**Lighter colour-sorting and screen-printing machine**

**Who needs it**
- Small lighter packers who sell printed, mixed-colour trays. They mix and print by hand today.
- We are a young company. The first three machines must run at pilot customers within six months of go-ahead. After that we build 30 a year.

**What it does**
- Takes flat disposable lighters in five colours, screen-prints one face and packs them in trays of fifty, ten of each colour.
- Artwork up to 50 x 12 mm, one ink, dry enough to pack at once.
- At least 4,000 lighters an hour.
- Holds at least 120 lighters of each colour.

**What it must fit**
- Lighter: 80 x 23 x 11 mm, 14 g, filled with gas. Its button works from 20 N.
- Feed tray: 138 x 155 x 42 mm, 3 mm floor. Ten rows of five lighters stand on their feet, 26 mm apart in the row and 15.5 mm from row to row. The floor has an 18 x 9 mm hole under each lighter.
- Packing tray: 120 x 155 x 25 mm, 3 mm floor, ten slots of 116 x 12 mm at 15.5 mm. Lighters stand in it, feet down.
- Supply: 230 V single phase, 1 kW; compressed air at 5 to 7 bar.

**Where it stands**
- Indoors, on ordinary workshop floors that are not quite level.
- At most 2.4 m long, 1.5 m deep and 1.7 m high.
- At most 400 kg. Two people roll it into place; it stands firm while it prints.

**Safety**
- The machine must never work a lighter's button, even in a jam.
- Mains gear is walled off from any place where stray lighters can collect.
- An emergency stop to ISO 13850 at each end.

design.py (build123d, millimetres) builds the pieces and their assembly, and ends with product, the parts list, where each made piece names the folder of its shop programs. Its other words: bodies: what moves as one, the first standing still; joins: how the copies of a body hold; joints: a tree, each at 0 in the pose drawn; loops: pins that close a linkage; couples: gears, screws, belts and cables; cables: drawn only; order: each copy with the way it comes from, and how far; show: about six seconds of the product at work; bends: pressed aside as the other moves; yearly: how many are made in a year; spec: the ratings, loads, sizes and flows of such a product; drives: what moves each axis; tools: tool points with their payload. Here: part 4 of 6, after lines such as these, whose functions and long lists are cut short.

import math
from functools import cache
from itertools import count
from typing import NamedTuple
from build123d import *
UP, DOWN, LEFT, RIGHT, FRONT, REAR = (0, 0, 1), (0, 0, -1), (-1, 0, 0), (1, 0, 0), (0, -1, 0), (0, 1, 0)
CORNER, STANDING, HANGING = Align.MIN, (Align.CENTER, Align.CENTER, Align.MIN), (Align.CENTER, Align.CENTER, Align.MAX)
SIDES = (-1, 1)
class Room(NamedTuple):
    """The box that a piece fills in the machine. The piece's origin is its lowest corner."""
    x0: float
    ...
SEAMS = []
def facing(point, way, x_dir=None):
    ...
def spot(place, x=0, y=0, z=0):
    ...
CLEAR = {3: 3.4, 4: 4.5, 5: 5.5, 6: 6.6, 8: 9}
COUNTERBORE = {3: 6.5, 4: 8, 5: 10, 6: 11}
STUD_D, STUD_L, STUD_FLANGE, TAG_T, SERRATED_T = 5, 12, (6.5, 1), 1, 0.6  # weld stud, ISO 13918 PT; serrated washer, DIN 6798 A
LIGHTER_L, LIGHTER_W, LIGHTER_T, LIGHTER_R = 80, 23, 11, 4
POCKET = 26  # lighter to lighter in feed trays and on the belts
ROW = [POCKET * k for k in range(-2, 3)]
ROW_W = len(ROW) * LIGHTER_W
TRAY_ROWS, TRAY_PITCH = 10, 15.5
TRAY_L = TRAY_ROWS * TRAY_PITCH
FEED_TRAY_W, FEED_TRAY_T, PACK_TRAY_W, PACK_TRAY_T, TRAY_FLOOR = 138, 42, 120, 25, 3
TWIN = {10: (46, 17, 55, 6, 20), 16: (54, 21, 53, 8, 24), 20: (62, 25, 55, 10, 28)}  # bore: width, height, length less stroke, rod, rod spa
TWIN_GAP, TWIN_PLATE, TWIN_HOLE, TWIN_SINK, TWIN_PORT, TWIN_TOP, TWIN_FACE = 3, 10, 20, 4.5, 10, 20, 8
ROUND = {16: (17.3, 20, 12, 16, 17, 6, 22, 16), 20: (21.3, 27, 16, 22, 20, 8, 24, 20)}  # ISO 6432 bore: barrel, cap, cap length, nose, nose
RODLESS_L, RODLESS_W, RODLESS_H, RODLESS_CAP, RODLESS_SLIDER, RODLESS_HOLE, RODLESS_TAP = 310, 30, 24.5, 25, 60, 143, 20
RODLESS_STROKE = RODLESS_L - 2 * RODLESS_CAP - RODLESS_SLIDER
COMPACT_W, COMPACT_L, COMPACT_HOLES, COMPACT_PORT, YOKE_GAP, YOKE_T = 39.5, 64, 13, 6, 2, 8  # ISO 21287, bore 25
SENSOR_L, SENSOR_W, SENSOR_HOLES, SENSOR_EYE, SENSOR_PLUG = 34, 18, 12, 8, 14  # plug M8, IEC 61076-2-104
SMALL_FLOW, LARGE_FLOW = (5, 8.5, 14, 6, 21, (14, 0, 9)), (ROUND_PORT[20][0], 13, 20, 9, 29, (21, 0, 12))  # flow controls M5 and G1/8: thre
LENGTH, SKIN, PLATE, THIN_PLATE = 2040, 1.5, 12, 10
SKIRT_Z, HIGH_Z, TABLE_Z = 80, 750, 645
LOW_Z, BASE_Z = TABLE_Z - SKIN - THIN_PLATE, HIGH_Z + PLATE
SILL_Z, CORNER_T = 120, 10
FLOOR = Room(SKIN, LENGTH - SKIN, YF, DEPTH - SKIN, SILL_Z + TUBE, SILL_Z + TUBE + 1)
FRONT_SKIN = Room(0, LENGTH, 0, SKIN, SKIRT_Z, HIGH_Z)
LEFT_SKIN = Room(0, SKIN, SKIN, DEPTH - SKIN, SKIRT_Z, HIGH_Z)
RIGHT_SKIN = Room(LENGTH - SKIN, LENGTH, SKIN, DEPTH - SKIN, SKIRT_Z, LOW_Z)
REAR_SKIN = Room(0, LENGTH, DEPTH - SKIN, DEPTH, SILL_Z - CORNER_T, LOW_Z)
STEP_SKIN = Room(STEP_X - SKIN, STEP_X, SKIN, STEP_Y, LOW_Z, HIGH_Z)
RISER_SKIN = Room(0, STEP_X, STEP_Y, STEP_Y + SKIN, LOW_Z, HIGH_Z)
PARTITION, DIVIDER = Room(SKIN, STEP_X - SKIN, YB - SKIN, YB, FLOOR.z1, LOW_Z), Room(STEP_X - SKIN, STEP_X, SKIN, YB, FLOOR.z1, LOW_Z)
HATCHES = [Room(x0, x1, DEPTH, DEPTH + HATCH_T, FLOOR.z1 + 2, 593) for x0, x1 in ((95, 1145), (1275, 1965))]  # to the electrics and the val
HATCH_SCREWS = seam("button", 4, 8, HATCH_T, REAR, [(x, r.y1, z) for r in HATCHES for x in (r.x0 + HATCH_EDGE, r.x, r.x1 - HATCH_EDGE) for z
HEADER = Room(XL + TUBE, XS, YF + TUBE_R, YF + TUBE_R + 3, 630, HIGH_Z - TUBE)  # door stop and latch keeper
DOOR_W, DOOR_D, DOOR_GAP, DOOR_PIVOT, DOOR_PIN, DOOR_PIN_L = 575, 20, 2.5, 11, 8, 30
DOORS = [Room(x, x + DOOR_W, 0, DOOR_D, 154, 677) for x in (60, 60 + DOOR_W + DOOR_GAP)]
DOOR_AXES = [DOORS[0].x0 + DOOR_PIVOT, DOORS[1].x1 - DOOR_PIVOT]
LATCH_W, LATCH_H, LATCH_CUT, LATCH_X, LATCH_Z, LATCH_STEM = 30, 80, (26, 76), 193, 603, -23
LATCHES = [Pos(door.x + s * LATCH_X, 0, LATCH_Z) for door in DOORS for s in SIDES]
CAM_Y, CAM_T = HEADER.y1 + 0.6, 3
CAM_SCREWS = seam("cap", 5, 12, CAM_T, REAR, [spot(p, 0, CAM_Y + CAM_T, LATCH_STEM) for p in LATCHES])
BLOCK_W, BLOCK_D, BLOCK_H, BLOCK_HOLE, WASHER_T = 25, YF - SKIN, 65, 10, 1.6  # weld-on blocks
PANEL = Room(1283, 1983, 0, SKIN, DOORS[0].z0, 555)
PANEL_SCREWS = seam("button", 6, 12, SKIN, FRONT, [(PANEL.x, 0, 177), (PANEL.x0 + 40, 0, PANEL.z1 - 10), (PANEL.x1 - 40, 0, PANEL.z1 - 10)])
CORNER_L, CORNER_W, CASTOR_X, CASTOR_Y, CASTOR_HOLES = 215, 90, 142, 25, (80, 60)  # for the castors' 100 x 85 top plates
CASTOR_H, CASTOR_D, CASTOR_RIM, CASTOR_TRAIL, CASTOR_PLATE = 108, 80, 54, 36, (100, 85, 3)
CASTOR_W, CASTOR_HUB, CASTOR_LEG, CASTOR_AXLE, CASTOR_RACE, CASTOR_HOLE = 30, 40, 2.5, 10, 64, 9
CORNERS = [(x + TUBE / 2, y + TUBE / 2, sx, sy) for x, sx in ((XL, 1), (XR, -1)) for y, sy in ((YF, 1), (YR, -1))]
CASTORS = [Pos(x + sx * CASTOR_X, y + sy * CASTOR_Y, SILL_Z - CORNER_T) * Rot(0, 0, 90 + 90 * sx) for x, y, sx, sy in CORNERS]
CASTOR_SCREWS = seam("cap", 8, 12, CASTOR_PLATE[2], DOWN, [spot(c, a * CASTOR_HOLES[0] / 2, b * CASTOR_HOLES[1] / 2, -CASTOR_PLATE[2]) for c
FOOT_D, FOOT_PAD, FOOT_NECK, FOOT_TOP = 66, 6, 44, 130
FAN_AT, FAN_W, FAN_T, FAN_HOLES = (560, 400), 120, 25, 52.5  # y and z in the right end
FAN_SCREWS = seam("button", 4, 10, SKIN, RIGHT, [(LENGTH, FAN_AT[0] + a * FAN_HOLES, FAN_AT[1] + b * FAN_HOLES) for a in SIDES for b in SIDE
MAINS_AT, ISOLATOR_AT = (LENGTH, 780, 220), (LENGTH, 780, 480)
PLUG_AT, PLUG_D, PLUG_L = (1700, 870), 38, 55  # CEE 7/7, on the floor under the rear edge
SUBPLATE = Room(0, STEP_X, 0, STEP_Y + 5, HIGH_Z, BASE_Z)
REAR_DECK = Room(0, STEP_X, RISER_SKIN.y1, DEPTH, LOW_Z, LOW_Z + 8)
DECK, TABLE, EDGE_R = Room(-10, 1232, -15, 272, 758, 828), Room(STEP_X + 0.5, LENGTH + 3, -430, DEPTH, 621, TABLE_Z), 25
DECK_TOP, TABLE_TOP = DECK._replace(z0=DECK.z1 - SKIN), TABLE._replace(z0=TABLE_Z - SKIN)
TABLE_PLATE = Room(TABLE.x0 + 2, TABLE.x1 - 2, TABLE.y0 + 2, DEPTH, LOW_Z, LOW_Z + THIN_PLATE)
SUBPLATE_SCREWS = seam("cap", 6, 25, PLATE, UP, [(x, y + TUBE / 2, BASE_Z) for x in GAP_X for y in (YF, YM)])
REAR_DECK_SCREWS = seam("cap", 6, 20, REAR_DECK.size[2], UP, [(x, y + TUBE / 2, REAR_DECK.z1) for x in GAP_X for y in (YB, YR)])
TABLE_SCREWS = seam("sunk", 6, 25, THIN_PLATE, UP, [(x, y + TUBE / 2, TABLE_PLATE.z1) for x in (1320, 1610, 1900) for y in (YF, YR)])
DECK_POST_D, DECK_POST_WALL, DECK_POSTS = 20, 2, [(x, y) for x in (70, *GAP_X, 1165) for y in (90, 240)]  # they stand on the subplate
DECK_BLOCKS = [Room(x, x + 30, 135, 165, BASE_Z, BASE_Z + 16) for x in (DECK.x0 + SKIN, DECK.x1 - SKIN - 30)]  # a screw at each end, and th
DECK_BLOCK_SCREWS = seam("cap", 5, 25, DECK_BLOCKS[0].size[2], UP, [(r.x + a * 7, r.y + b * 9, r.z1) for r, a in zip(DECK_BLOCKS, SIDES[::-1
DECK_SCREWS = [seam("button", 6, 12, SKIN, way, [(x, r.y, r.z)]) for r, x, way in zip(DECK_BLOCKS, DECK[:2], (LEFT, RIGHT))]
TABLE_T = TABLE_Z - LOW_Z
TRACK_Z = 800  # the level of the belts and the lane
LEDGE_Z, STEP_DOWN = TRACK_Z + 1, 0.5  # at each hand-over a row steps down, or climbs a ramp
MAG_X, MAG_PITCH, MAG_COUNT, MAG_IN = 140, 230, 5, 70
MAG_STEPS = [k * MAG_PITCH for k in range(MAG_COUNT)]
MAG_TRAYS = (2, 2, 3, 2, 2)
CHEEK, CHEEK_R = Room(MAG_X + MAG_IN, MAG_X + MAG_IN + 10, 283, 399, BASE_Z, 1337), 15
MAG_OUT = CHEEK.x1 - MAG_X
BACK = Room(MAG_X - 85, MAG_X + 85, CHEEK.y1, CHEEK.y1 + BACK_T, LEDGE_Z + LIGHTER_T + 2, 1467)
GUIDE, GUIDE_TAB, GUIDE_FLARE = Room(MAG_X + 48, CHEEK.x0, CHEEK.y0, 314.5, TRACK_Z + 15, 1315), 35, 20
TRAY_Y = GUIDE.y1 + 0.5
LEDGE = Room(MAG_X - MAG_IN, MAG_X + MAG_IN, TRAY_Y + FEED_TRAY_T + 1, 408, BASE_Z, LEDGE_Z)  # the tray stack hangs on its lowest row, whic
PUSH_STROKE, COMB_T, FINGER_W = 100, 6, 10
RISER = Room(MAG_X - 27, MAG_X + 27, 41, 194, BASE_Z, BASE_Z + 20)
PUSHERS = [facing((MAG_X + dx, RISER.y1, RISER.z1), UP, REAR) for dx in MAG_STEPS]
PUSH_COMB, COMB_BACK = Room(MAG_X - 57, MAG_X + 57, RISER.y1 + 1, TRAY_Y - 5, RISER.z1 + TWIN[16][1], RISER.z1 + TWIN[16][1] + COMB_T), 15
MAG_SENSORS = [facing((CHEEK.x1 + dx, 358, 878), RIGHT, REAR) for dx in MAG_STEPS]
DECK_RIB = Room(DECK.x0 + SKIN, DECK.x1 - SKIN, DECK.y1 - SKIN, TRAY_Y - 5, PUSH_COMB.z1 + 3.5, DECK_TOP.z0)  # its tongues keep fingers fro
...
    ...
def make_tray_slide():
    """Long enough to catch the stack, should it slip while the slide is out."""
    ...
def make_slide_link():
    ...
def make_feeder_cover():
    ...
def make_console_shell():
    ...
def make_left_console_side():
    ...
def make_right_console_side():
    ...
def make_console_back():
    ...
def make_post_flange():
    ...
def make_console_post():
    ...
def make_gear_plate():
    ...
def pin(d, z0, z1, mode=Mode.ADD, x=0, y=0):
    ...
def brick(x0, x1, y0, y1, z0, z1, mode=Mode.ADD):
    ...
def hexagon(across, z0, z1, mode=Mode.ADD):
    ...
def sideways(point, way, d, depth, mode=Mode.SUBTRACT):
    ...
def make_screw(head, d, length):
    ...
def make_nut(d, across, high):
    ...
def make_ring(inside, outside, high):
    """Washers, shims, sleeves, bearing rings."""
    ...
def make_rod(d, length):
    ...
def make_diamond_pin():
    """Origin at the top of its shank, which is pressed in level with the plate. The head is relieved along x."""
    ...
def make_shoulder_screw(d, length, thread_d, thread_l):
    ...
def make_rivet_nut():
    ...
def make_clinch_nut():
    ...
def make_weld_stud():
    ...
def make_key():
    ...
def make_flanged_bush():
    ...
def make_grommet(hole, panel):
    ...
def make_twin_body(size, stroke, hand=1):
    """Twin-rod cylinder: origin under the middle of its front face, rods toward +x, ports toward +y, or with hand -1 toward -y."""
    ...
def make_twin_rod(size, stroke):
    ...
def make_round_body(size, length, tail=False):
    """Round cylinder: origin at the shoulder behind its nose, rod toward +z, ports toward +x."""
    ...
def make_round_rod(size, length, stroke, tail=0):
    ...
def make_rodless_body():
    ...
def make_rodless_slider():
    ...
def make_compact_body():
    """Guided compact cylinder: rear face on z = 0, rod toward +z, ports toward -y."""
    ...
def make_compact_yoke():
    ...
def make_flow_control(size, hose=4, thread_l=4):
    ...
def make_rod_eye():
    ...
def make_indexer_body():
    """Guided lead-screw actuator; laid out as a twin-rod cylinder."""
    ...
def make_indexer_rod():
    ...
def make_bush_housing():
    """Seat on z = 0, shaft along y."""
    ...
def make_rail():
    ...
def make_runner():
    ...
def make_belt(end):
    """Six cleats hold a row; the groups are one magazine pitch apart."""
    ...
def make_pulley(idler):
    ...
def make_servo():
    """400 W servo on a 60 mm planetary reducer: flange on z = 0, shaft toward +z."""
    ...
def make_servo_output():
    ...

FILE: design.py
def make_coupling():
    with BuildPart() as coupling:
        pin(COUPLING_D, 0, COUPLING_L)
        Hole(SPIDER_HOLE / 2)
        for z in (0, COUPLING_L - COUPLING_HUB):
            pin(SHAFT_END_D, z, z + COUPLING_HUB, Mode.SUBTRACT)
            brick(0, COUPLING_D / 2, -0.5, 0.5, z, z + COUPLING_HUB, Mode.SUBTRACT)  # slits of the clamping hubs
        for x, y, z in COUPLING_SEATS:
            sideways((x, y + 12, z), REAR, COUNTERBORE[4] - 0.6, 12)
            sideways((x, y, z), REAR, CLEAR[4], y)
            sideways((x, 0, z), REAR, COUPLING_SCREWS.d, COUPLING_D / 2)
    return coupling.part


# ================================================================ Bought: feet, latches, controls
@cache
def make_foot():
    with BuildPart() as foot:
        pin(FOOT_D, FOOT_PAD, FOOT_PAD + 4)
        with Locations((0, 0, FOOT_PAD + 4)):
            Cone(FOOT_D / 2, 13, 18, align=STANDING)
        pin(16, FOOT_PAD, FOOT_TOP)
        hexagon(24, FOOT_NECK - 10, FOOT_NECK)
    return foot.part


@cache
def make_castor_plate():
    length, width, t = CASTOR_PLATE
    with BuildPart() as plate:
        with BuildSketch():
            RectangleRounded(length, width, 6)
            with GridLocations(*CASTOR_HOLES, 2, 2):
                Circle(CASTOR_HOLE / 2, mode=Mode.SUBTRACT)
        extrude(amount=-t)
        pin(12, -16, -t)
        pin(20, -18, -16)
    return plate.part


@cache
def make_castor_fork():
    axle, end = CASTOR_D / 2 - CASTOR_H, CASTOR_HUB / 2 + 2 * CASTOR_LEG
    with BuildPart() as fork:
        pin(CASTOR_RACE, -15.9, -CASTOR_PLATE[2] - 0.1)
        Hole(6.05)
        for y in (-CASTOR_HUB / 2, CASTOR_HUB / 2 + CASTOR_LEG):
            extrude(Plane.XZ.offset(-y) * outline([(22, -15), (-22, -15), (-CASTOR_TRAIL - 13, axle - 12, 8), (-CASTOR_TRAIL + 8, axle - 12, 8)]), CASTOR_LEG, dir=FRONT)
        sideways((-CASTOR_TRAIL, end, axle), REAR, CASTOR_AXLE, 2 * end, Mode.ADD)
    return fork.part


@cache
def make_castor_wheel():
    with BuildPart() as wheel:
        Cylinder(CASTOR_RIM / 2, CASTOR_W)
        for s in SIDES:
            sideways((0, 0, s * CASTOR_W / 2), (0, 0, s), CASTOR_RIM - 8, 4)
        Cylinder(11, CASTOR_HUB - 0.4)
        Hole(CASTOR_AXLE / 2 + 0.05)
    return wheel.part


@cache
def make_castor_tyre():
    with BuildPart() as tyre:
        Cylinder(CASTOR_D / 2, CASTOR_W)
        fillet(tyre.edges().filter_by(GeomType.CIRCLE), 5)
        Hole(CASTOR_RIM / 2)
    return tyre.part


def make_mains_plug():
    """Along z from its cord end."""
    with BuildPart() as plug:
        Cone(7, PLUG_D / 2, PLUG_L - 18, align=STANDING)
        pin(PLUG_D, PLUG_L - 18, PLUG_L)
        for s in SIDES:
            pin(4.8, PLUG_L, PLUG_L + 19, y=s * 9.5)
    return plug.part


@cache
def make_latch_housing():
    """Origin on the door's face; it goes back along +y and meets the header when the door is shut."""
    (w, h), deep = LATCH_CUT, HEADER.y0 - 0.2
    with BuildPart() as housing:
        brick(-LATCH_W / 2, LATCH_W / 2, -2, 0, -LATCH_H / 2, LATCH_H / 2)
        brick(-w / 2, w / 2, 0, deep, -h / 2, h / 2)
        brick(-w / 2 - 0.6, w / 2 + 0.6, SKIN, SKIN + 2, -20, 20)  # spring clips
        brick(-10, 10, -2, 3, -10, 34, Mode.SUBTRACT)
        brick(-8.5, 8.5, -1.5, 3, -8.5, 32.5)  # flush lever
        sideways((0, -2, LATCH_STEM), FRONT, 19.2, 6)
        sideways((0, -2, LATCH_STEM), FRONT, 8.1, deep + 2)
    return housing.part


@cache
def make_latch_spindle():
    with BuildPart() as spindle:
        sideways((0, -2.5, 0), FRONT, 19, 6.4, Mode.ADD)
        sideways((0, 0, 0), FRONT, 8, CAM_Y, Mode.ADD)
        sideways((0, HEADER.y0, 0), FRONT, 14, CAM_Y - HEADER.y0, Mode.ADD)
        brick(-4, 4, CAM_Y, CAM_Y + CAM_T - 0.1, -4, 4)
        sideways((0, CAM_Y + CAM_T, 0), REAR, CAM_SCREWS.d, CAM_SCREWS.length + 3)
    return spindle.part


@cache
def make_latch_cam():
    with BuildPart() as cam:
        brick(-8, 8, CAM_Y, CAM_Y + CAM_T, -9, 59)
        brick(-4.02, 4.02, CAM_Y, CAM_Y + CAM_T, -4.02, 4.02, Mode.SUBTRACT)
    return cam.part


@cache
def make_sensor(end_on=False):
    with BuildPart() as sensor:
        brick(-SENSOR_L / 2, SENSOR_L / 2, -SENSOR_W / 2, SENSOR_W / 2, 0, SENSOR_W)
        chamfer(sensor.edges().filter_by(Axis.Z), 1.5)
        with GridLocations(2 * SENSOR_HOLES, 0, 2, 1):
            Hole(CLEAR[3] / 2)
        sideways(*(((0, -SENSOR_W / 2, SENSOR_W / 2), FRONT) if end_on else ((0, 0, 0), DOWN)), SENSOR_EYE, 1)  # lens
        sideways(*(((0, SENSOR_W / 2 + SENSOR_PLUG, SENSOR_W / 2), REAR) if end_on else ((-SENSOR_L / 2 - SENSOR_PLUG, 0, SENSOR_W / 2), LEFT)), 9, SENSOR_PLUG, Mode.ADD)
    return sensor.part


def make_lamp():
    r, (w, d) = LAMP, LAMP_WINDOW
    with BuildPart() as lamp:
        Box(*r.size, align=CORNER)
        cut(r, Room(r.x - w / 2, r.x + w / 2, r.y - d / 2, r.y + d / 2, r.z0, r.z0 + 3))  # window
        cut(r, Room(r.x0 + 14, r.x0 + 50, r.y0, r.y0 + 2, r.z + 10, r.z + 13))
        for s in LAMP_SCREWS:
            bore(r, s.points, s.way, s.d, s.length + 2, s.grip)
    return lamp.part


@cache
def make_lamp_fitting():
    with BuildPart() as fitting:
        hexagon(22, 0, 6)
        pin(15, 6, 30)
        pin(9, 15, 30, Mode.SUBTRACT)
    return fitting.part


def make_touch_panel():
    with BuildPart() as panel:
        with BuildSketch():
            RectangleRounded(*HMI_BEZEL[:2], 3)
        extrude(amount=HMI_BEZEL[2])
        Box(HMI_CUT[0] - 1, HMI_CUT[1] - 1, 34, align=HANGING)
        with Locations((0, 0, -CONSOLE_T)), GridLocations(120, 0, 2, 1):
            Box(14, HMI_CUT[1] + 1.2, 4, align=HANGING)  # panel clips
        with Locations((0, HMI_RISE, HMI_BEZEL[2])):
            Box(*HMI_GLASS, 2, align=HANGING, mode=Mode.SUBTRACT)
    return panel.part


def make_touch_glass():
    with BuildPart() as glass:
        Box(*HMI_GLASS, 1, align=STANDING)
    return glass.part


@cache
def make_button_barrel():
    with BuildPart() as barrel:
        pin(29.5, 0, 11)
        chamfer(barrel.edges().group_by(Axis.Z)[-1], 1.5)
        pin(22, -18, 0)
        pin(22.2, 2, 11, Mode.SUBTRACT)
        pin(8.1, -18, 2, Mode.SUBTRACT)
        pin(12.2, -18, -12, Mode.SUBTRACT)
    return barrel.part


@cache
def make_button_cap():
    with BuildPart() as cap:
        pin(22, 6, 12)
        pin(8, -12, 6)
        pin(12, -14, -12)
    return cap.part


@cache
def make_mushroom():
    """It stands 6 clear of its barrel, for a travel of 4, and is twisted to release."""
    with BuildPart() as head:
        pin(40, 17, 30)
        fillet(head.edges().group_by(Axis.Z)[-1], 6)
        add(make_button_cap())
        pin(22, 12, 17)
    return head.part


@cache
def make_contact_block(across):
    """Fixing ring and contacts; z = 0 bears on the panel's back."""
    with BuildPart() as block:
        pin(29, -8, 0)
        brick(-across / 2, across / 2, -20, 20, -46, -8)
        pin(22, -20, 0, Mode.SUBTRACT)
    return block.part


def make_isolator_handle():
    with BuildPart() as handle:
        brick(-24, 24, -24, 24, 0, 6)
        pin(36, 6, 16)
        brick(-5, 5, -20, 20, 16, 30)
        pin(22, -18, 0)
    return handle.part


def make_gland():
    with BuildPart() as gland:
        hexagon(27, 0, 6)
        pin(24, 6, 26)
        pin(22, -12, 0)
        Hole(5)
    return gland.part


def make_fan():
    with BuildPart() as fan:
        Box(FAN_W, FAN_W, FAN_T, align=STANDING)
        Hole(FAN_W / 2 - 3)
        pin(42, 0, FAN_T - 2)
        with Locations((0, 0, FAN_T / 2)), PolarLocations(FAN_W / 4 + 8, 7):
            Box(FAN_W / 2 - 18, 26, 1.5, rotation=(35, 0, 0))
        with GridLocations(2 * FAN_HOLES, 2 * FAN_HOLES, 2, 2):
            Hole(2)
    return fan.part


def make_din_rail():
    half = DIN_W / 2
    with BuildPart() as bar:
        extrude(Plane.YZ * folded([(-half, DIN_H - 1), (-13.5, DIN_H - 1), (-13.5, 0), (13.5, 0), (13.5, DIN_H - 1), (half, DIN_H - 1)], 1, 0.5), DIN_L / 2, both=True)
        with Locations(*[(p[0] - DIN_X, 0) for p in DIN_SCREWS.points]):
            Hole(CLEAR[4] / 2)
    return bar.part


def make_rail_unit(name):
    x, w, h, d = ON_RAIL[name]
    with BuildPart() as unit:
        brick(-w / 2, w / 2, -h / 2, h / 2, 4, 0.7 * d)
        brick(-w / 2, w / 2, 14 - h / 2, h / 2 - 14, 4, d)
        brick(-w / 2, w / 2, -DIN_W / 2 - 0.05, DIN_W / 2 + 0.05, DIN_H - 1.05, DIN_H, Mode.SUBTRACT)
        brick(-w / 2, w / 2, 0.6 - DIN_W / 2, DIN_W / 2 - 0.6, 0, DIN_H, Mode.SUBTRACT)  # leaves the clips
        with Locations((0, 0, 0.7 * d)), GridLocations(10, h - 14, int(w // 10), 2):
            Hole(2.5, 4)  # terminal screws
    return unit.part


def make_plate_unit(name):
    place, w, h, d = UNITS[name]
    with BuildPart() as unit:
        if name == "valve island":
            brick(-w / 2, w / 2, -h / 2, h / 2, 0, d - 27)
            with Locations((0, 0, d)), GridLocations(VALVE_PITCH, 0, len(PORTS), 1):
                Box(18, h - 10, 27, align=HANGING)
            for k in range(len(PORTS)):
                for port in VALVE_PORTS:
                    sideways((VALVE_PITCH * (k - (len(PORTS) - 1) / 2), h / 2, port), REAR, 4, 8)
            sideways(THROTTLE_SEAT, FRONT, THROTTLE_PORT[0], THROTTLE_PORT[2])
        elif name == "air unit":
            brick(-w / 2, w / 2, -h / 2, h / 2, 0, LUG_T)
            brick(-w / 2, w / 2, -5, 35, 0, d - 5)
            sideways((0, h / 2, 30), REAR, 38, h, Mode.ADD)  # the regulator's knob and the filter's bowl
            for dx in (-AIR_PITCH, AIR_PITCH):
                sideways((dx, h / 2, 30), REAR, 30, h / 2, Mode.ADD)  # shut-off with its padlock eye; soft-start and dump valve
            pin(40, d - 5, d, Mode.ADD, 0, 15)  # gauge
            sideways((-w / 2 - 20, 15, 30), LEFT, 18, 20, Mode.ADD)  # inlet, push-in for 10 mm hose
            sideways((-w / 2 - 20, 15, 30), LEFT, 10, 20)
        elif name == "regulators":
            brick(-w / 2, w / 2, -h / 2, h / 2, 0, d - 22)
            for dx in REGULATOR_X:
                pin(40, d - 22, d - 10, Mode.ADD, dx, 25)  # gauge
                pin(28, d - 22, d, Mode.ADD, dx, -25)  # knob
        else:
            brick(-w / 2, w / 2, -h / 2, h / 2, 0, d)
            with Locations((0, -h / 5, d)), GridLocations(6, 0, int(w // 9), 1):
                Box(3, h / 3, 2, align=HANGING, mode=Mode.SUBTRACT)  # vents
        for s in SIDES:
            with Locations((s * (w / 2 + LUG_OUT), s * (h / 2 - LUG_OUT))):
                Box(2 * LUG_OUT, 2 * LUG_OUT, LUG_T, align=STANDING)
                Hole(CLEAR[4] / 2)
    return unit.part


@cache
def make_crate(r):
    with BuildPart() as crate:
        along(r, "Z", rectangle(*r[:4], 12))
        along(r, "Z", rectangle(r.x0 + 2, r.x1 - 2, r.y0 + 2, r.y1 - 2, 10), r.z0 + 2, mode=Mode.SUBTRACT)
        along(r, "Y", slot(r.x, r.z1 - 45, 110, 30), mode=Mode.SUBTRACT)
    return crate.part


def make_trunking():
    r = TRUNKING
    with BuildPart() as duct:
        Box(*r.size, align=CORNER)
        cut(r, Room(r.x0, r.x1, r.y0 + 2, r.y1 - 2, r.z0 + 2, r.z1))
        clearance(r, TRUNKING_SCREWS)
    return duct.part


def make_trunking_lid():
    r = TRUNKING
    with BuildPart() as lid:
        brick(0, r.size[0], -1.5, r.size[1] + 1.5, -6, 1.5)
        brick(0, r.size[0], 0, r.size[1], -6, 0, Mode.SUBTRACT)
    return lid.part


def make_pad(r):
    with BuildPart() as pad:
        Box(*r.size, align=CORNER)
    return pad.part


def make_mesh():
    with BuildPart() as mesh:
        along(SCREEN, "Z", rectangle(*SCREEN[:4], 3), SCREEN.z0 - MESH_T, SCREEN.z0)
    return mesh.part


def make_squeegee():
    r = RUBBER
    with BuildPart() as blade:
        along(r, "Y", outline([(r.x0, r.z0 + 4), (r.x1 - 1, r.z0), (r.x1, r.z0), (r.x1, r.z1), (r.x0, r.z1)]))
        clearance(r, RUBBER_SCREWS)
    return blade.part


# ================================================================ The work: lighters and trays
def lighter(x=0):
    """Foot on y = 0, lying on z = 0; the hood is lower than the button."""
    shape = rectangle(x - LIGHTER_W / 2, x + LIGHTER_W / 2, 0, LIGHTER_T, LIGHTER_R)
    extrude(Plane.XZ * shape, LIGHTER_L, dir=REAR)
    brick(x + 1, x + LIGHTER_W / 2, LIGHTER_L - 3, LIGHTER_L, 0, LIGHTER_T, Mode.SUBTRACT)


@cache
def make_row(pitch=LIGHTER_W):
    with BuildPart() as row:
        for k in range(-2, 3):
            lighter(k * pitch)
        brick(-2 * pitch, 2 * pitch, LIGHTER_L - 5, LIGHTER_L - 4, LIGHTER_T - 1.5, LIGHTER_T - 1)
    return row.part


@cache
def make_feed_tray(first_row):
    """On edge, underside on y = 0, with lighters from first_row upward. The comb's fingers pass through the slots."""
    rows = [(k + 0.5) * TRAY_PITCH for k in range(TRAY_ROWS)]
    with BuildPart() as tray:
        brick(-FEED_TRAY_W / 2, FEED_TRAY_W / 2, 0, FEED_TRAY_T, 0, TRAY_L)
        with BuildSketch(Plane.XZ.offset(-TRAY_FLOOR)):
            with Locations(*[(x, z) for x in ROW for z in rows[first_row:]]):
                Rectangle(LIGHTER_W, LIGHTER_T)
        extrude(amount=-LIGHTER_L)
        if first_row:
            with BuildSketch(Plane.XZ.offset(-TRAY_FLOOR)):
                with Locations(*[(x, z - 0.2) for x in ROW for z in rows[:first_row]]):
                    Rectangle(LIGHTER_W + 0.4, LIGHTER_T + 0.4)
            extrude(amount=-FEED_TRAY_T, mode=Mode.SUBTRACT)
        with BuildSketch(Plane.XZ):
            with Locations(*[(x, z) for x in ROW for z in rows]):
                SlotOverall(18, 9)
        extrude(amount=-TRAY_FLOOR, mode=Mode.SUBTRACT)
    return tray.part


def make_pack_tray():
    with BuildPart() as tray:
        Box(PACK_TRAY_W, TRAY_L, PACK_TRAY_T, align=STANDING)
        with Locations((0, 0, TRAY_FLOOR)), GridLocations(0, TRAY_PITCH, 1, TRAY_ROWS):
            Box(*TRAY_SLOT, PACK_TRAY_T, align=STANDING, mode=Mode.SUBTRACT)
        chamfer([e for w in tray.faces().sort_by(Axis.Z)[-1].inner_wires() for e in w.edges()], 1.4)
    return tray.part


# ================================================================ Places
def twin_ports(place, size, stroke, outlet=None, hand=1):
    w, h, base = TWIN[size][:3]
    return [place * facing((x, hand * w / 2, h / 2), (0, hand, 0), outlet or way) for x, way in ((-TWIN_PORT, LEFT), (TWIN_PORT - base - stroke, RIGHT))]


def round_ports(place, size, length, *outlets):
    cap, cap_l = ROUND[size][1:3]
    return [place * facing((cap / 2, 0, z), RIGHT, way) for z, way in zip((-cap_l / 2, cap_l / 2 - length), outlets)]


def rodless_ports(place):
    return [place * facing((s * RODLESS_HOLE, RODLESS_W / 2, 9), REAR, (-s, 0, 0)) for s in SIDES]


def grommets(name, d):
    t, places = GROMMETS[name, d]
    return [place * make_grommet(d, t) for place in places]


def seats(head, d, length):
    return [facing(p, s.way) for s in SEAMS if s[:3] == (head, d, length) for p in s.points]


PORTS = {**{f"pusher {k + 1}": twin_ports(p, 16, PUSH_STROKE) for k, p in enumerate(PUSHERS)},
         "transfer": rodless_ports(TRANSFER), "row pusher": twin_ports(ROW_PUSHER, ROW_BORE, ROW_STROKE, DOWN), "clamp": twin_ports(CLAMP, 16, CLAMP_STROKE, DOWN),
         "lift": round_ports(LIFT, 20, LIFT_BODY, (0, 1, -1), REAR), "stroke": round_ports(STROKE, 20, STROKE_BODY, FRONT, FRONT),
         **{name: [b * facing((0, -COMPACT_W / 2, z), FRONT, way) for z, way in ((COMPACT_PORT, DOWN), (COMPACT_L - COMPACT_PORT, (s, 0, -2)))] for name, b, s in zip(("squeegee", "flood blade"), BLADES, SIDES[::-1])},
         "tip": round_ports(TIPPER, 16, TIP_BODY, DOWN, REAR), "feeder": rodless_ports(FEEDER), "ejector": twin_ports(EJECTOR, 20, EJECT_STROKE), "hold": twin_ports(HOLD, 16, CLAMP_STROKE, UP, -1)}
LARGE_PORTED = ["lift", "stroke"]
SMALL_PORTED = [name for name in PORTS if name not in LARGE_PORTED]

# The valves of a pressure zone stand side by side over its feed: a zone for each regulator, then the one at the line's pressure
ZONES = [[*[f"pusher {k + 1}" for k in range(MAG_COUNT)], "transfer"], ["row pusher"], ["clamp", "hold", "ejector"], ["squeegee", "flood blade"], ["lift", "stroke", "tip", "feeder"]]
VALVE_X = {name: VALVE_PITCH * (k - (len(PORTS) - 1) / 2) for k, name in enumerate(name for zone in ZONES for name in zone)}
ZONE_X = [(VALVE_X[zone[0]] + VALVE_X[zone[-1]]) / 2 for zone in ZONES]
SHAFT = facing((DRIVE_X, SHAFT_Y, AXLE_Z), REAR, UP)
SERVO, COUPLING = [facing((DRIVE_X, y, AXLE_Z), FRONT, RIGHT) for y in (MOUNT.y1, COUPLING_Y)]
COUPLING_SEATS = [spot(COUPLING.inverse(), *p) for p in COUPLING_SCREWS.points]
DRIVE_BEARINGS = [facing((DRIVE_X, y, AXLE_Z), REAR) for y in (SHAFT_Y, PRINT_REAR.y0)]
IDLERS = [facing((end, y, AXLE_Z), FRONT, RIGHT) for y, end in BELTS]
IDLER_BEARINGS = [i * Pos(0, 0, z) for i in IDLERS for z in (BELT_W / 2 - IDLER_BEARING[3], -BELT_W / 2)]
WHEELS = [place * facing((-CASTOR_TRAIL, 0, CASTOR_D / 2 - CASTOR_H), REAR) for place in CASTORS]
PLUG = facing((*PLUG_AT, PLUG_D / 2), LEFT, UP)
GROMMETS = {(name, d): (t, [Pos(x, y, z) for x, y, hole in holes if hole == d]) for name, holes, z, t in (
    ("Table", TABLE_WAYS.values(), TABLE_Z, TABLE_T), ("Subplate", SUBPLATE_WAYS, BASE_Z, PLATE), ("Rear deck", REAR_DECK_WAYS, REAR_DECK.z1, REAR_DECK.size[2])) for x, y, d in holes}
RIVET_NUTS = [Pos(x, y, z - s.grip) for s in (SUBPLATE_SCREWS, REAR_DECK_SCREWS, TABLE_SCREWS) for x, y, z in s.points]
CLINCHED = {"Gear plate-1": ((DIN_SCREWS, UNIT_SCREWS), GEAR_PLATE.size[1]), "Divider-1": ((ISLAND_SCREWS,), SKIN), "Right skin-1": ((AIR_SCREWS,), SKIN), "Rear skin-1": ((HATCH_SCREWS,), SKIN), "Console back-1": (CONSOLE_BACK_SCREWS, CONSOLE_T)}
CLINCH_NUTS = [(sheet, facing(p, s.way) * Pos(0, 0, -s.grip - t) * Rot(180, 0, 0)) for sheet, (seams, t) in CLINCHED.items() for s in seams for p in s.points]
SKIN_WAYS = {"Front skin-1": [facing((x, 0, z), FRONT) for x, z, d in FRONT_WAYS], "Partition-1": [facing((x, PARTITION.y1, z), REAR) for x, z, d in PARTITION_WAYS], "Right skin-1": [facing((LENGTH, y, z), RIGHT) for y, z, d in END_WAYS]}
RAIL = facing((RAIL_X, BEAM.y0, RAIL_Z), FRONT, RIGHT)
INDEXER = facing((LANE_X, INDEX_BODY.y0, TABLE_Z), UP, FRONT)
TIP_BUSHES = [facing((x, TIP_Y, TRACK_Z), way) for x, way in ((GANTRY_LEFT.x0, LEFT), (GANTRY_RIGHT.x1, RIGHT))]
PIVOT_BLOCKS = [Pos(x, DOOR_PIVOT, z) for x in DOOR_AXES for z in (DOORS[0].z0 - WASHER_T, DOORS[0].z1 + 1 + BLOCK_H)]
SCREW_BLOCKS = [facing((p[0], SKIN, p[2]), FRONT, way) for p, way in zip(PANEL_SCREWS.points, (RIGHT, LEFT, LEFT))] + [facing((p[0], GEAR_PLATE.y0, p[2]), REAR, LEFT) for p in PLATE_SCREWS.points] + [EARTH_SEAT]
LOWEST_ROW = 5  # rows already pushed out of the lowest trays
NEXT_ROWS = [Pos(MAG_X + dx, TRAY_Y + TRAY_FLOOR, LEDGE_Z) for dx in MAG_STEPS]
STACK_Z = LEDGE_Z + LIGHTER_T / 2 - (LOWEST_ROW + 0.5) * TRAY_PITCH
PACK_TRAY = Pos(LANE_X, INDEX_PAD.y0 - TRAY_L / 2, TABLE_Z)
THIN_NUT = {6: (10, 3), 8: (13, 4), 22: (32, 8)}

if __name__ == "__main__":
    assembly = Compound(children=[
        *[Pos(x, y, SILL_Z - CORNER_T / 2) * Rot(90 - 90 * sy, 90 - 90 * sx, 0) * make_corner_plate() for x, y, sx, sy in CORNERS],  # Corner plate
        *[r.at * make_tall_post() for r in TALL_POSTS],  # Tall post
        *[r.at * make_short_post() for r in SHORT_POSTS],  # Short post
        *[r.at * make_long_sill() for r in LONG_SILLS],  # Long sill
        *[r.at * make_short_sill() for r in SHORT_SILLS],  # Short sill
        *[r.at * make_long_rail() for r in LONG_RAILS],  # Long rail
        *[r.at * make_short_rail() for r in SHORT_RAILS],  # Short rail
        *[r.at * make_front_tie() for r in FRONT_TIES],  # Front tie
        *[r.at * make_rear_tie() for r in REAR_TIES],  # Rear tie
        *[r.at * make_long_tie() for r in LONG_TIES],  # Long tie
        FLOOR.at * make_floor(),  # Floor-1
        HEADER.at * make_header(),  # Header-1
        *[place * make_pivot_block() for place in PIVOT_BLOCKS],  # Pivot block
        *[place * make_screw_block() for place in SCREW_BLOCKS],  # Screw block
        FRONT_SKIN.at * make_front_skin(),  # Front skin-1
        LEFT_SKIN.at * make_left_skin(),  # Left skin-1
        RIGHT_SKIN.at * make_right_skin(),  # Right skin-1
        REAR_SKIN.at * make_rear_skin(),  # Rear skin-1
        STEP_SKIN.at * make_step_skin(),  # Step skin-1
        RISER_SKIN.at * make_riser_skin(),  # Riser skin-1
        PARTITION.at * make_partition(),  # Partition-1
        DIVIDER.at * make_divider(),  # Divider-1
        HATCHES[0].at * make_gear_hatch(),  # Gear hatch-1
        HATCHES[1].at * make_valve_hatch(),  # Valve hatch-1
        PANEL.at * make_front_panel(),  # Front panel-1
        *[r.at * make_door() for r in DOORS],  # Door
        *[Pos(x, DOOR_PIVOT, z) * make_rod(DOOR_PIN, DOOR_PIN_L) for x in DOOR_AXES for z in (DOORS[0].z0 + 8 - DOOR_PIN_L, DOORS[0].z1 - 8)],  # Door pin
        *[Pos(x, DOOR_PIVOT, DOORS[0].z0 - WASHER_T) * make_ring(8.4, 16, WASHER_T) for x in DOOR_AXES],  # Door washer
        *[place * make_latch_housing() for place in LATCHES],  # Latch housing
        *[place * Pos(0, 0, LATCH_STEM) * make_latch_spindle() for place in LATCHES],  # Latch spindle
        *[place * Pos(0, 0, LATCH_STEM) * make_latch_cam() for place in LATCHES],  # Latch cam
        *[Pos(x, y, 0) * make_foot() for x, y, *_ in CORNERS],  # Levelling foot
        *[Pos(x, y, 0) * make_ring(20, FOOT_D, FOOT_PAD) for x, y, *_ in CORNERS],  # Foot pad
        *[Pos(x, y, SILL_Z - CORNER_T - 3) * make_ring(17, 30, 3) for x, y, *_ in CORNERS],  # Foot washer
        *[Pos(x, y, SILL_Z - CORNER_T - 3 - 14.8) * make_nut(16, 24, 14.8) for x, y, *_ in CORNERS],  # Foot nut
        *[place * make_castor_plate() for place in CASTORS],  # Castor plate
        *[place * make_castor_fork() for place in CASTORS],  # Castor fork
        *[place * make_castor_wheel() for place in WHEELS],  # Castor wheel
        *[place * make_castor_tyre() for place in WHEELS],  # Castor tyre
        *[place * make_rivet_nut() for place in RIVET_NUTS],  # Rivet nut
        SUBPLATE.at * make_subplate(),  # Subplate-1
        REAR_DECK.at * make_rear_deck(),  # Rear deck-1
        DECK_TOP.at * make_deck_top(),  # Deck top-1
        DECK.at * make_deck_skirt(),  # Deck skirt-1
        *[Pos(x, y, BASE_Z) * make_deck_post() for x, y in DECK_POSTS],  # Deck post
        DECK_RIB.at * make_deck_rib(),  # Deck rib-1
        *[Pos(r.x, r.y) * Rot(0, 0, turn) * Pos(-r.x, -r.y) * r.at * make_deck_block() for r, turn in zip(DECK_BLOCKS, (0, 180))],  # Deck block
        TABLE_PLATE.at * make_table_plate(),  # Table plate-1
        TABLE_TOP.at * make_table_top(),  # Table top-1
        TABLE.at * make_table_skirt(),  # Table skirt-1
        *[Pos(*first, plate.z0) * make_rod(DOWEL_D, DOWEL_L) for first, second, plate in PIN_PAIRS],  # Dowel
        *[facing((*second, plate.z1), UP, Vector(second) - Vector(first)) * make_diamond_pin() for first, second, plate in PIN_PAIRS],  # Diamond pin
        *[Pos(dx + shift, 0, 0) * CHEEK.at * make_cheek() for dx in MAG_STEPS for shift in (-MAG_IN - MAG_OUT, 0)],  # Cheek
        *[Pos(dx, 0, 0) * BACK.at * make_back_plate() for dx in MAG_STEPS],  # Back plate
        *[Pos(dx, 0, 0) * GUIDE.at * make_right_guide() for dx in MAG_STEPS],  # Right guide
        *[Pos(dx + 2 * (MAG_X - GUIDE.x0), 0, 0) * GUIDE.at * make_left_guide() for dx in MAG_STEPS],  # Left guide
        *[Pos(dx, 0, 0) * LEDGE.at * make_ledge() for dx in MAG_STEPS],  # Ledge
        *[Pos(dx, 0, 0) * RISER.at * make_riser() for dx in MAG_STEPS],  # Riser
        *[Pos(dx, 0, 0) * PUSH_COMB.at * make_push_comb() for dx in MAG_STEPS],  # Push comb
        *[place * make_twin_body(16, PUSH_STROKE) for place in PUSHERS],  # Pusher cylinder
        *[place * make_twin_rod(16, PUSH_STROKE) for place in PUSHERS],  # Pusher rods
        *[place * make_sensor() for place in (*MAG_SENSORS, HOME_SENSOR, LANE_SENSOR, CHUTE_SENSOR)],  # Sensor
        STOP_SENSOR * make_sensor(True),  # Tray sensor-1
        FEED_FRONT.at * make_feed_front_side(),  # Feed front side-1
        FEED_REAR.at * make_feed_rear_side(),  # Feed rear side-1
        PRINT_FRONT.at * make_print_front_side(),  # Print front side-1
        PRINT_REAR.at * make_print_rear_side(),  # Print rear side-1
        FEED_BED.at * make_feed_bed(),  # Feed belt bed-1
        PRINT_BED.at * make_print_bed(),  # Print belt bed-1
        FEED_FENCE.at * make_feed_fence(),  # Feed fence-1
        PRINT_FENCE.at * make_print_fence(),  # Print fence-1
        BRIDGE.at * make_bridge(),  # Bridge-1
        facing((DRIVE_X, FEED_Y, AXLE_Z), FRONT, RIGHT) * make_belt(FEED_END),  # Feed belt-1
        facing((DRIVE_X, PRINT_Y, AXLE_Z), FRONT, RIGHT) * make_belt(PRINT_END),  # Print belt-1
        SHAFT * make_drive_shaft(),  # Drive shaft-1
        *[SHAFT * Pos(SHAFT_D / 2 - KEY_SEAT, 0, y - SHAFT_Y) * make_key() for y, end in BELTS],  # Key
        *[facing((DRIVE_X, y, AXLE_Z), FRONT, RIGHT) * make_pulley(False) for y, end in BELTS],  # Drive pulley
        *[place * make_ring(*DRIVE_BEARING[:2], DRIVE_BEARING[3]) for place in DRIVE_BEARINGS],  # Drive bearing inner ring
        *[place * make_ring(DRIVE_BEARING[1] + 0.2, *DRIVE_BEARING[2:]) for place in DRIVE_BEARINGS],  # Drive bearing outer ring
        *[place * Rot(0, 0, (end - DRIVE_X) % TOOTH * 360 / (TOOTH * TEETH)) * make_pulley(True) for place, (y, end) in zip(IDLERS, BELTS)],  # Idler pulley
        *[place * make_idler_axle() for place in IDLERS],  # Idler axle
        *[place * make_ring(*IDLER_BEARING[:2], IDLER_BEARING[3]) for place in IDLER_BEARINGS],  # Idler bearing inner ring
        *[place * make_ring(IDLER_BEARING[1] + 0.2, *IDLER_BEARING[2:]) for place in IDLER_BEARINGS],  # Idler bearing outer ring
        *[place * Pos(0, 0, z) * make_ring(AXLE_D + 0.1, 17, SHIM_T) for place in IDLERS for z in (BELT_W / 2, -BELT_W / 2 - SHIM_T)],  # Idler shim
        MOUNT.at * make_motor_mount(),  # Motor mount-1
        SERVO * make_servo(),  # Servo gear motor-1
        SERVO * make_servo_output(),  # Servo output-1
        COUPLING * make_coupling(),  # Coupling-1
        PORTAL.at * make_portal(),  # Portal-1
        *[place * make_rodless_body() for place in (TRANSFER, FEEDER)],  # Rodless cylinder
        *[place * Pos(-RODLESS_STROKE / 2, 0, 0) * make_rodless_slider() for place in (TRANSFER, FEEDER)],  # Rodless slider
        SWEEP.at * make_transfer_comb(),  # Transfer comb-1
        GUSSET.at * make_comb_gusset(),  # Comb gusset-1
        GUARD.at * make_drive_guard(),  # Drive guard-1
        MOTOR_HOOD.at * make_motor_hood(),  # Motor hood-1
        MOTOR_SILL.at * make_motor_sill(),  # Motor sill-1
        TRUNKING.at * make_trunking(),  # Trunking-1
        Pos(TRUNKING.x0, TRUNKING.y0, TRUNKING.z1) * make_trunking_lid(),  # Trunking lid-1
        BED.at * make_lane_bed(),  # Lane bed-1
        *[r.at * make_trestle() for r in TRESTLES],  # Trestle
        HOLD_DOWN.at * make_hold_down(),  # Hold-down-1
        BRAKE.at * make_lane_brake(),  # Lane brake-1
        ROW_STAND.at * make_row_stand(),  # Row stand-1
        ROW_PUSHER * make_twin_body(ROW_BORE, ROW_STROKE),  # Row cylinder-1
        ROW_PUSHER * make_twin_rod(ROW_BORE, ROW_STROKE),  # Row rods-1
        ROW_COMB.at * make_row_comb(),  # Row comb-1
        CLAMP_STAND.at * make_clamp_stand(),  # Clamp stand-1
        CLAMP * make_twin_body(16, CLAMP_STROKE),  # Clamp cylinder-1
        CLAMP * make_twin_rod(16, CLAMP_STROKE),  # Clamp rods-1
        JAW.at * make_clamp_jaw(),  # Clamp jaw-1
        JAW_PAD.at * make_pad(JAW_PAD),  # Jaw pad-1
        *[r.at * make_lamp_post() for r in LAMP_POSTS],  # Lamp post
        LAMP.at * make_lamp(),  # Curing lamp-1
        *[r.at * make_lamp_shield() for r in SHIELDS],  # Lamp shield
        *[Pos(*p) * make_lamp_fitting() for p in (LAMP_GLAND, LAMP_NIPPLE)],  # Lamp fitting
        UPRIGHT.at * make_upright(),  # Upright-1
        *[facing((x, UPRIGHT.y0, BUSH_Z), FRONT, RIGHT) * make_bush_housing() for x in COLUMN_X],  # Housed ball bush
        *[Pos(x, LIFT_Y, COLUMN_Z) * make_rod(COLUMN_D, TOP_BAR.z1 - COLUMN_Z) for x in COLUMN_X],  # Lift shaft
        LIFT_POST.at * make_lift_post(),  # Lift post-1
        TOP_BAR.at * make_top_bar(),  # Top bar-1
        LIFT * make_round_body(20, LIFT_BODY, True),  # Lift cylinder-1
        LIFT * make_round_rod(20, LIFT_BODY, LIFT_STROKE, LIFT_TAIL),  # Lift rod-1
        *[place * make_nut(8, *THIN_NUT[8]) for place in (Pos(LIFT_X, LIFT_Y, LIFT_POST.z1), facing((CARRIAGE.x1, CARRIAGE.y, RAIL_Z), RIGHT))],  # Rod nut
        BEAM.at * make_beam(),  # Beam-1
        SCREEN_BAR.at * make_screen_bar(),  # Screen bar-1
        SCREEN.at * make_screen_frame(),  # Screen frame-1
        SCREEN.at * make_mesh(),  # Screen mesh-1
        RAIL * make_rail(),  # Profile rail-1
        *[RAIL * Pos(x - RAIL_X, 0, 0) * make_runner() for x in RUNNER_X],  # Rail runner
        CARRIAGE.at * make_carriage(),  # Carriage-1
        HEAD_PLATE.at * make_head_plate(),  # Head plate-1
        NOSE_PLATE.at * make_nose_plate(),  # Nose plate-1
        STROKE * make_round_body(20, STROKE_BODY),  # Stroke cylinder-1
        STROKE * Pos(0, 0, PRINT_STROKE) * make_round_rod(20, STROKE_BODY, PRINT_STROKE),  # Stroke rod-1
        *[place * make_nut(22, *THIN_NUT[22]) for place in (STROKE * Pos(0, 0, NOSE_PLATE.size[0]), facing(MAINS_AT, LEFT) * Pos(0, 0, SKIN))],  # Nose nut
        *[place * make_compact_body() for place in BLADES],  # Blade cylinder
        *[place * make_compact_yoke() for place in BLADES],  # Blade yoke
        HOLDER.at * make_squeegee_holder(),  # Squeegee holder-1
        RUBBER.at * make_squeegee(),  # Squeegee rubber-1
        FLOOD_BRACKET.at * make_flood_bracket(),  # Flood bracket-1
        FLOOD.at * make_flood_blade(),  # Flood blade-1
        GANTRY_LEFT.at * make_gantry_left(),  # Gantry left side-1
        GANTRY_RIGHT.at * make_gantry_right(),  # Gantry right side-1
        GANTRY_TOP.at * make_gantry_top(),  # Gantry top-1
        CROSS_PLATE.at * make_cross_plate(),  # Cross plate-1
        GANTRY_FOOT.at * make_gantry_foot(),  # Gantry foot-1
        LUG.at * make_cylinder_lug(),  # Cylinder lug-1

        DROP_GUIDE.at * make_drop_guide(),  # Drop guide-1
        SHELL.at * make_pocket_shell(),  # Pocket shell-1
        DROP_BAR.at * make_drop_bar(),  # Drop bar-1
        TIPPED * POCKET_BASE.at * make_pocket_base(),  # Pocket base-1
        TIPPED * POCKET_LID.at * make_pocket_lid(),  # Pocket lid-1
        *[place * make_flanged_bush() for place in TIP_BUSHES],  # Pocket bush
        *[facing((x, TIP_Y, TRACK_Z), way) * Pos(0, 0, TRUNNION_EAR[0]) * make_shoulder_screw(*TRUNNION) for x, way in ((POCKET_BASE.x0, LEFT), (POCKET_BASE.x1, RIGHT))],  # Trunnion screw
        TIPPER * make_round_body(16, TIP_BODY),  # Tip cylinder-1
        TIPPER * make_round_rod(16, TIP_BODY, TIP_STROKE),  # Tip rod-1
        TIP_PIN * make_rod_eye(),  # Rod eye-1
        TIP_PIN * Pos(0, 0, -ROD_EYE_L - THIN_NUT[6][1]) * make_nut(6, *THIN_NUT[6]),  # Rod eye nut-1
        facing(spot(TIPPED, *CRANK_PIN), LEFT) * make_shoulder_screw(6, 10, 5, 9.5),  # Crank screw-1
        facing((LUG.x0, *TIP_PIVOT[1:]), LEFT) * make_shoulder_screw(6, 20, 5, 9.5),  # Pivot screw-1
        facing((LUG.x0, *TIP_PIVOT[1:]), LEFT) * make_ring(6.1, 10, 7.8),  # Pivot sleeve-1
        INDEXER * make_indexer_body(),  # Indexer-1
        INDEXER * Pos(INDEX_STROKE, 0, 0) * make_indexer_rod(),  # Indexer rods-1
        INDEX_PAD.at * make_index_pad(),  # Index pad-1
        LEFT_BAR.at * make_left_bar(),  # Left tray bar-1
        RIGHT_BAR.at * make_right_bar(),  # Right tray bar-1
        *[Pos(LANE_X, TRAY_FENCE.y) * Rot(0, 0, turn) * Pos(-LANE_X, -TRAY_FENCE.y) * TRAY_FENCE.at * make_tray_fence() for turn in (180, 0)],  # Tray fence
        EJECTOR * make_twin_body(20, EJECT_STROKE),  # Ejector cylinder-1
        EJECTOR * make_twin_rod(20, EJECT_STROKE),  # Ejector rods-1
        EJECT_PAD.at * make_eject_pad(),  # Eject pad-1
        STOP.at * make_tray_stop(),  # Tray stop-1
        CHUTE * Pos(0, 0, CHUTE_START) * make_left_channel(),  # Left chute channel-1
        CHUTE * Pos(0, 0, CHUTE_START) * make_right_channel(),  # Right chute channel-1
        CHUTE * Pos(0, 0, BAND_AT) * make_chute_band(),  # Chute band-1
        CHUTE_FOOT.at * make_front_foot(),  # Front chute foot-1
        Pos(CHUTE_FOOT.x0, 2 * CHUTE_Y - CHUTE_FOOT.y1, TABLE_Z) * make_rear_foot(),  # Rear chute foot-1
        HOLD_RISER.at * make_hold_riser(),  # Hold riser-1
        HOLD * make_twin_body(16, CLAMP_STROKE, -1),  # Hold cylinder-1
        HOLD * make_twin_rod(16, CLAMP_STROKE),  # Hold rods-1
        HOLD_FINGER.at * make_hold_finger(),  # Hold finger-1
        HOLD_PAD.at * make_pad(HOLD_PAD),  # Hold pad-1
        SLIDE.at * make_tray_slide(),  # Tray slide-1
        LINK.at * make_slide_link(),  # Slide link-1
        COVER.at * make_feeder_cover(),  # Feeder cover-1
        *[place * make_post_flange() for place in (FLANGES[0], FLANGES[1] * Rot(0, 0, 180))],  # Post flange
        Pos(*POST_AT, TABLE_Z + FLANGE_H - FLANGE_SOCKET) * make_console_post(),  # Console post-1
        CONSOLE.at * make_console_shell(),  # Console shell-1
        CONSOLE.at * make_left_console_side(),  # Left console side-1
        Pos(CONSOLE.size[0] - CONSOLE_T, 0, 0) * CONSOLE.at * make_right_console_side(),  # Right console side-1
        CONSOLE_BACK.at * make_console_back(),  # Console back-1
        *[Pos(p[0], p[1], CONSOLE.z0 + CONSOLE_T) * make_nut(6, 10, 5.2) for p in CONSOLE_SCREWS.points],  # Console nut
        PANEL_FACE * make_touch_panel(),  # Touch panel-1
        PANEL_FACE * Pos(0, HMI_RISE, HMI_BEZEL[2] - 2) * make_touch_glass(),  # Touch glass-1
        BUTTONS[0] * make_button_barrel(),  # Reset barrel-1
        BUTTONS[0] * make_button_cap(),  # Reset cap-1
        BUTTONS[0] * Pos(0, 0, -CONSOLE_T) * make_contact_block(30),  # Reset contacts-1
        BUTTONS[0] * make_ring(29.7, 50, 1),  # Reset legend ring-1
        BUTTONS[1] * make_button_barrel(),  # Stop barrel-1
        BUTTONS[1] * make_button_cap(),  # Stop cap-1
        BUTTONS[1] * Pos(0, 0, -CONSOLE_T) * make_contact_block(30),  # Stop contacts-1
        BUTTONS[1] * make_ring(29.7, 50, 1),  # Stop legend ring-1
        BUTTONS[2] * make_button_barrel(),  # Start barrel-1
        BUTTONS[2] * make_button_cap(),  # Start cap-1
        BUTTONS[2] * Pos(0, 0, -CONSOLE_T) * make_contact_block(30),  # Start contacts-1
        *[place * make_button_barrel() for place in EMERGENCY_STOPS],  # Emergency barrel
        *[place * make_mushroom() for place in EMERGENCY_STOPS],  # Emergency cap
        *[place * Pos(0, 0, -t) * make_contact_block(30) for place, t in zip(EMERGENCY_STOPS, (SKIN, CONSOLE_T))],  # Emergency contacts
        *[place * make_ring(29.7, 60, 1) for place in EMERGENCY_STOPS],  # Emergency legend ring
        GEAR_PLATE.at * make_gear_plate(),  # Gear plate-1
        *[place * make_clinch_nut() for sheet, place in CLINCH_NUTS],  # Clinch nut
        on_plate(DIN_X, DIN_Z) * make_din_rail(),  # Top-hat rail-1
        on_plate(ON_RAIL["terminals"][0], DIN_Z) * make_rail_unit("terminals"),  # Terminals-1
        on_plate(ON_RAIL["PLC"][0], DIN_Z) * make_rail_unit("PLC"),  # PLC-1
        on_plate(ON_RAIL["safety relay"][0], DIN_Z) * make_rail_unit("safety relay"),  # Safety relay-1
        on_plate(ON_RAIL["contactor"][0], DIN_Z) * make_rail_unit("contactor"),  # Contactor-1
        on_plate(ON_RAIL["breaker"][0], DIN_Z) * make_rail_unit("breaker"),  # Breaker-1
        on_plate(*ON_PLATE["stepper driver"][:2]) * make_plate_unit("stepper driver"),  # Stepper driver-1
        on_plate(ON_RAIL["supply"][0], DIN_Z) * make_rail_unit("supply"),  # Rail supply-1
        on_plate(*ON_PLATE["lamp driver"][:2]) * make_plate_unit("lamp driver"),  # Lamp driver-1
        on_plate(*ON_PLATE["servo drive"][:2]) * make_plate_unit("servo drive"),  # Servo drive-1
        on_plate(*ON_PLATE["filter"][:2]) * make_plate_unit("filter"),  # Mains filter-1
        ISLAND * make_plate_unit("valve island"),  # Valve island-1
        AIR_UNIT * make_plate_unit("air unit"),  # Air service unit-1
        REGULATORS * make_plate_unit("regulators"),  # Regulator block-1
        EARTH_SEAT * make_ring(6.4, 11, EARTH_WASHER_T),  # Serrated washer M6-1
        EARTH_SEAT * Pos(0, 0, EARTH_WASHER_T) * make_ring(6.4, 14, TAG_T),  # Earth lug-1
        *[place * make_weld_stud() for place in EARTH_STUDS],  # Earth stud
        *[place * Pos(0, 0, STUD_FLANGE[1]) * make_ring(5.3, 10, SERRATED_T) for place in EARTH_STUDS],  # Serrated washer M5
        *[place * Pos(0, 0, STUD_FLANGE[1] + SERRATED_T) * make_ring(5.3, 10, TAG_T) for place in EARTH_STUDS],  # Earth tag
        *[place * Pos(0, 0, STUD_FLANGE[1] + SERRATED_T + TAG_T) * make_nut(STUD_D, 8, 4.7) for place in EARTH_STUDS],  # Earth nut
        facing((LENGTH - SKIN, *FAN_AT), LEFT) * make_fan(),  # Fan-1
        facing(ISOLATOR_AT, RIGHT) * make_isolator_handle(),  # Isolator handle-1
        facing(ISOLATOR_AT, RIGHT) * Pos(0, 0, -SKIN) * make_contact_block(44),  # Isolator contacts-1
        facing(MAINS_AT, RIGHT) * make_gland(),  # Mains gland-1
        PLUG * make_mains_plug(),  # Mains plug-1
        *grommets("Table", 36),  # Table grommet 36
        *grommets("Table", 28),  # Table grommet 28
        *grommets("Table", 20),  # Table grommet 20
        *grommets("Table", 12),  # Table grommet 12
        *grommets("Subplate", 20),  # Subplate grommet 20
        *grommets("Subplate", 12),  # Subplate grommet 12
        *grommets("Rear deck", 28),  # Rear deck grommet 28
        *grommets("Rear deck", 20),  # Rear deck grommet 20
        *grommets("Rear deck", 12),  # Rear deck grommet 12
        *[place * make_grommet(SKIN_WAY, SKIN) for places in SKIN_WAYS.values() for place in places],  # Skin grommet
        *[r.at * make_crate(CRATES[0]) for r in CRATES[:2]],  # Tray crate
        CRATES[2].at * make_crate(CRATES[2]),  # Small tray crate-1
        *[place * make_flow_control(SMALL_FLOW) for name in SMALL_PORTED for place in PORTS[name]],  # Flow control
        *[place * make_flow_control(LARGE_FLOW) for name in LARGE_PORTED for place in PORTS[name]],  # Large flow control
        THROTTLE * make_flow_control(THROTTLE_FLOW, LAMP_HOSE, THROTTLE_PORT[2] - 1),  # Lamp throttle-1
        *[Pos(MAG_X + dx, TRAY_Y, STACK_Z) * make_feed_tray(LOWEST_ROW + 1) for dx in MAG_STEPS],  # Opened feed tray
        NEXT_ROWS[0] * make_row(POCKET),  # Green feed row-1
        NEXT_ROWS[1] * make_row(POCKET),  # Yellow feed row-1
        NEXT_ROWS[2] * make_row(POCKET),  # Violet feed row-1
        NEXT_ROWS[3] * make_row(POCKET),  # Pink feed row-1
        NEXT_ROWS[4] * make_row(POCKET),  # Blue feed row-1
        *[Pos(MAG_X + dx, TRAY_Y, STACK_Z + k * TRAY_L) * make_feed_tray(0) for dx, n in zip(MAG_STEPS, MAG_TRAYS) for k in range(1, n)],  # Full feed tray
        Pos(LANE_X - MAG_PITCH, SWEEP.y0 + SWEEP_T + RODLESS_STROKE, TRACK_Z) * make_row(POCKET),  # Pink feed row-2
        *[Pos(LANE_X - (LANE_W - ROW_W) / 2, y, TRACK_Z) * make_row() for y in ROW_FEET[:6]],  # Pink lighter row
        PACK_TRAY * make_pack_tray(),  # Packing tray-1
        *[PACK_TRAY * Pos(0, (k - 4.5) * TRAY_PITCH + LIGHTER_T / 2, TRAY_FLOOR) * Rot(90, 0, 0) * make_row() for k in range(TRAY_ROWS)],  # Violet lighter row
        *[place * make_screw("button", 4, 6) for place in seats("button", 4, 6)],  # Button screw M4x6
        *[place * make_screw("button", 4, 8) for place in seats("button", 4, 8)],  # Button screw M4x8
        *[place * make_screw("button", 4, 10) for place in seats("button", 4, 10)],  # Button screw M4x10
        *[place * make_screw("button", 4, 12) for place in seats("button", 4, 12)],  # Button screw M4x12
        *[place * make_screw("button", 4, 16) for place in seats("button", 4, 16)],  # Button screw M4x16
        *[place * make_screw("button", 6, 12) for place in seats("button", 6, 12)],  # Button screw M6x12
        *[place * make_screw("cap", 3, 12) for place in seats("cap", 3, 12)],  # Cap screw M3x12
        *[place * make_screw("cap", 3, 16) for place in seats("cap", 3, 16)],  # Cap screw M3x16
        *[place * make_screw("cap", 3, 22) for place in seats("cap", 3, 22)],  # Cap screw M3x22
        *[place * make_screw("cap", 3, 25) for place in seats("cap", 3, 25)],  # Cap screw M3x25
        *[place * make_screw("cap", 4, 8) for place in seats("cap", 4, 8)],  # Cap screw M4x8
        *[place * make_screw("cap", 4, 12) for place in seats("cap", 4, 12)],  # Cap screw M4x12
        *[place * make_screw("cap", 4, 20) for place in seats("cap", 4, 20)],  # Cap screw M4x20
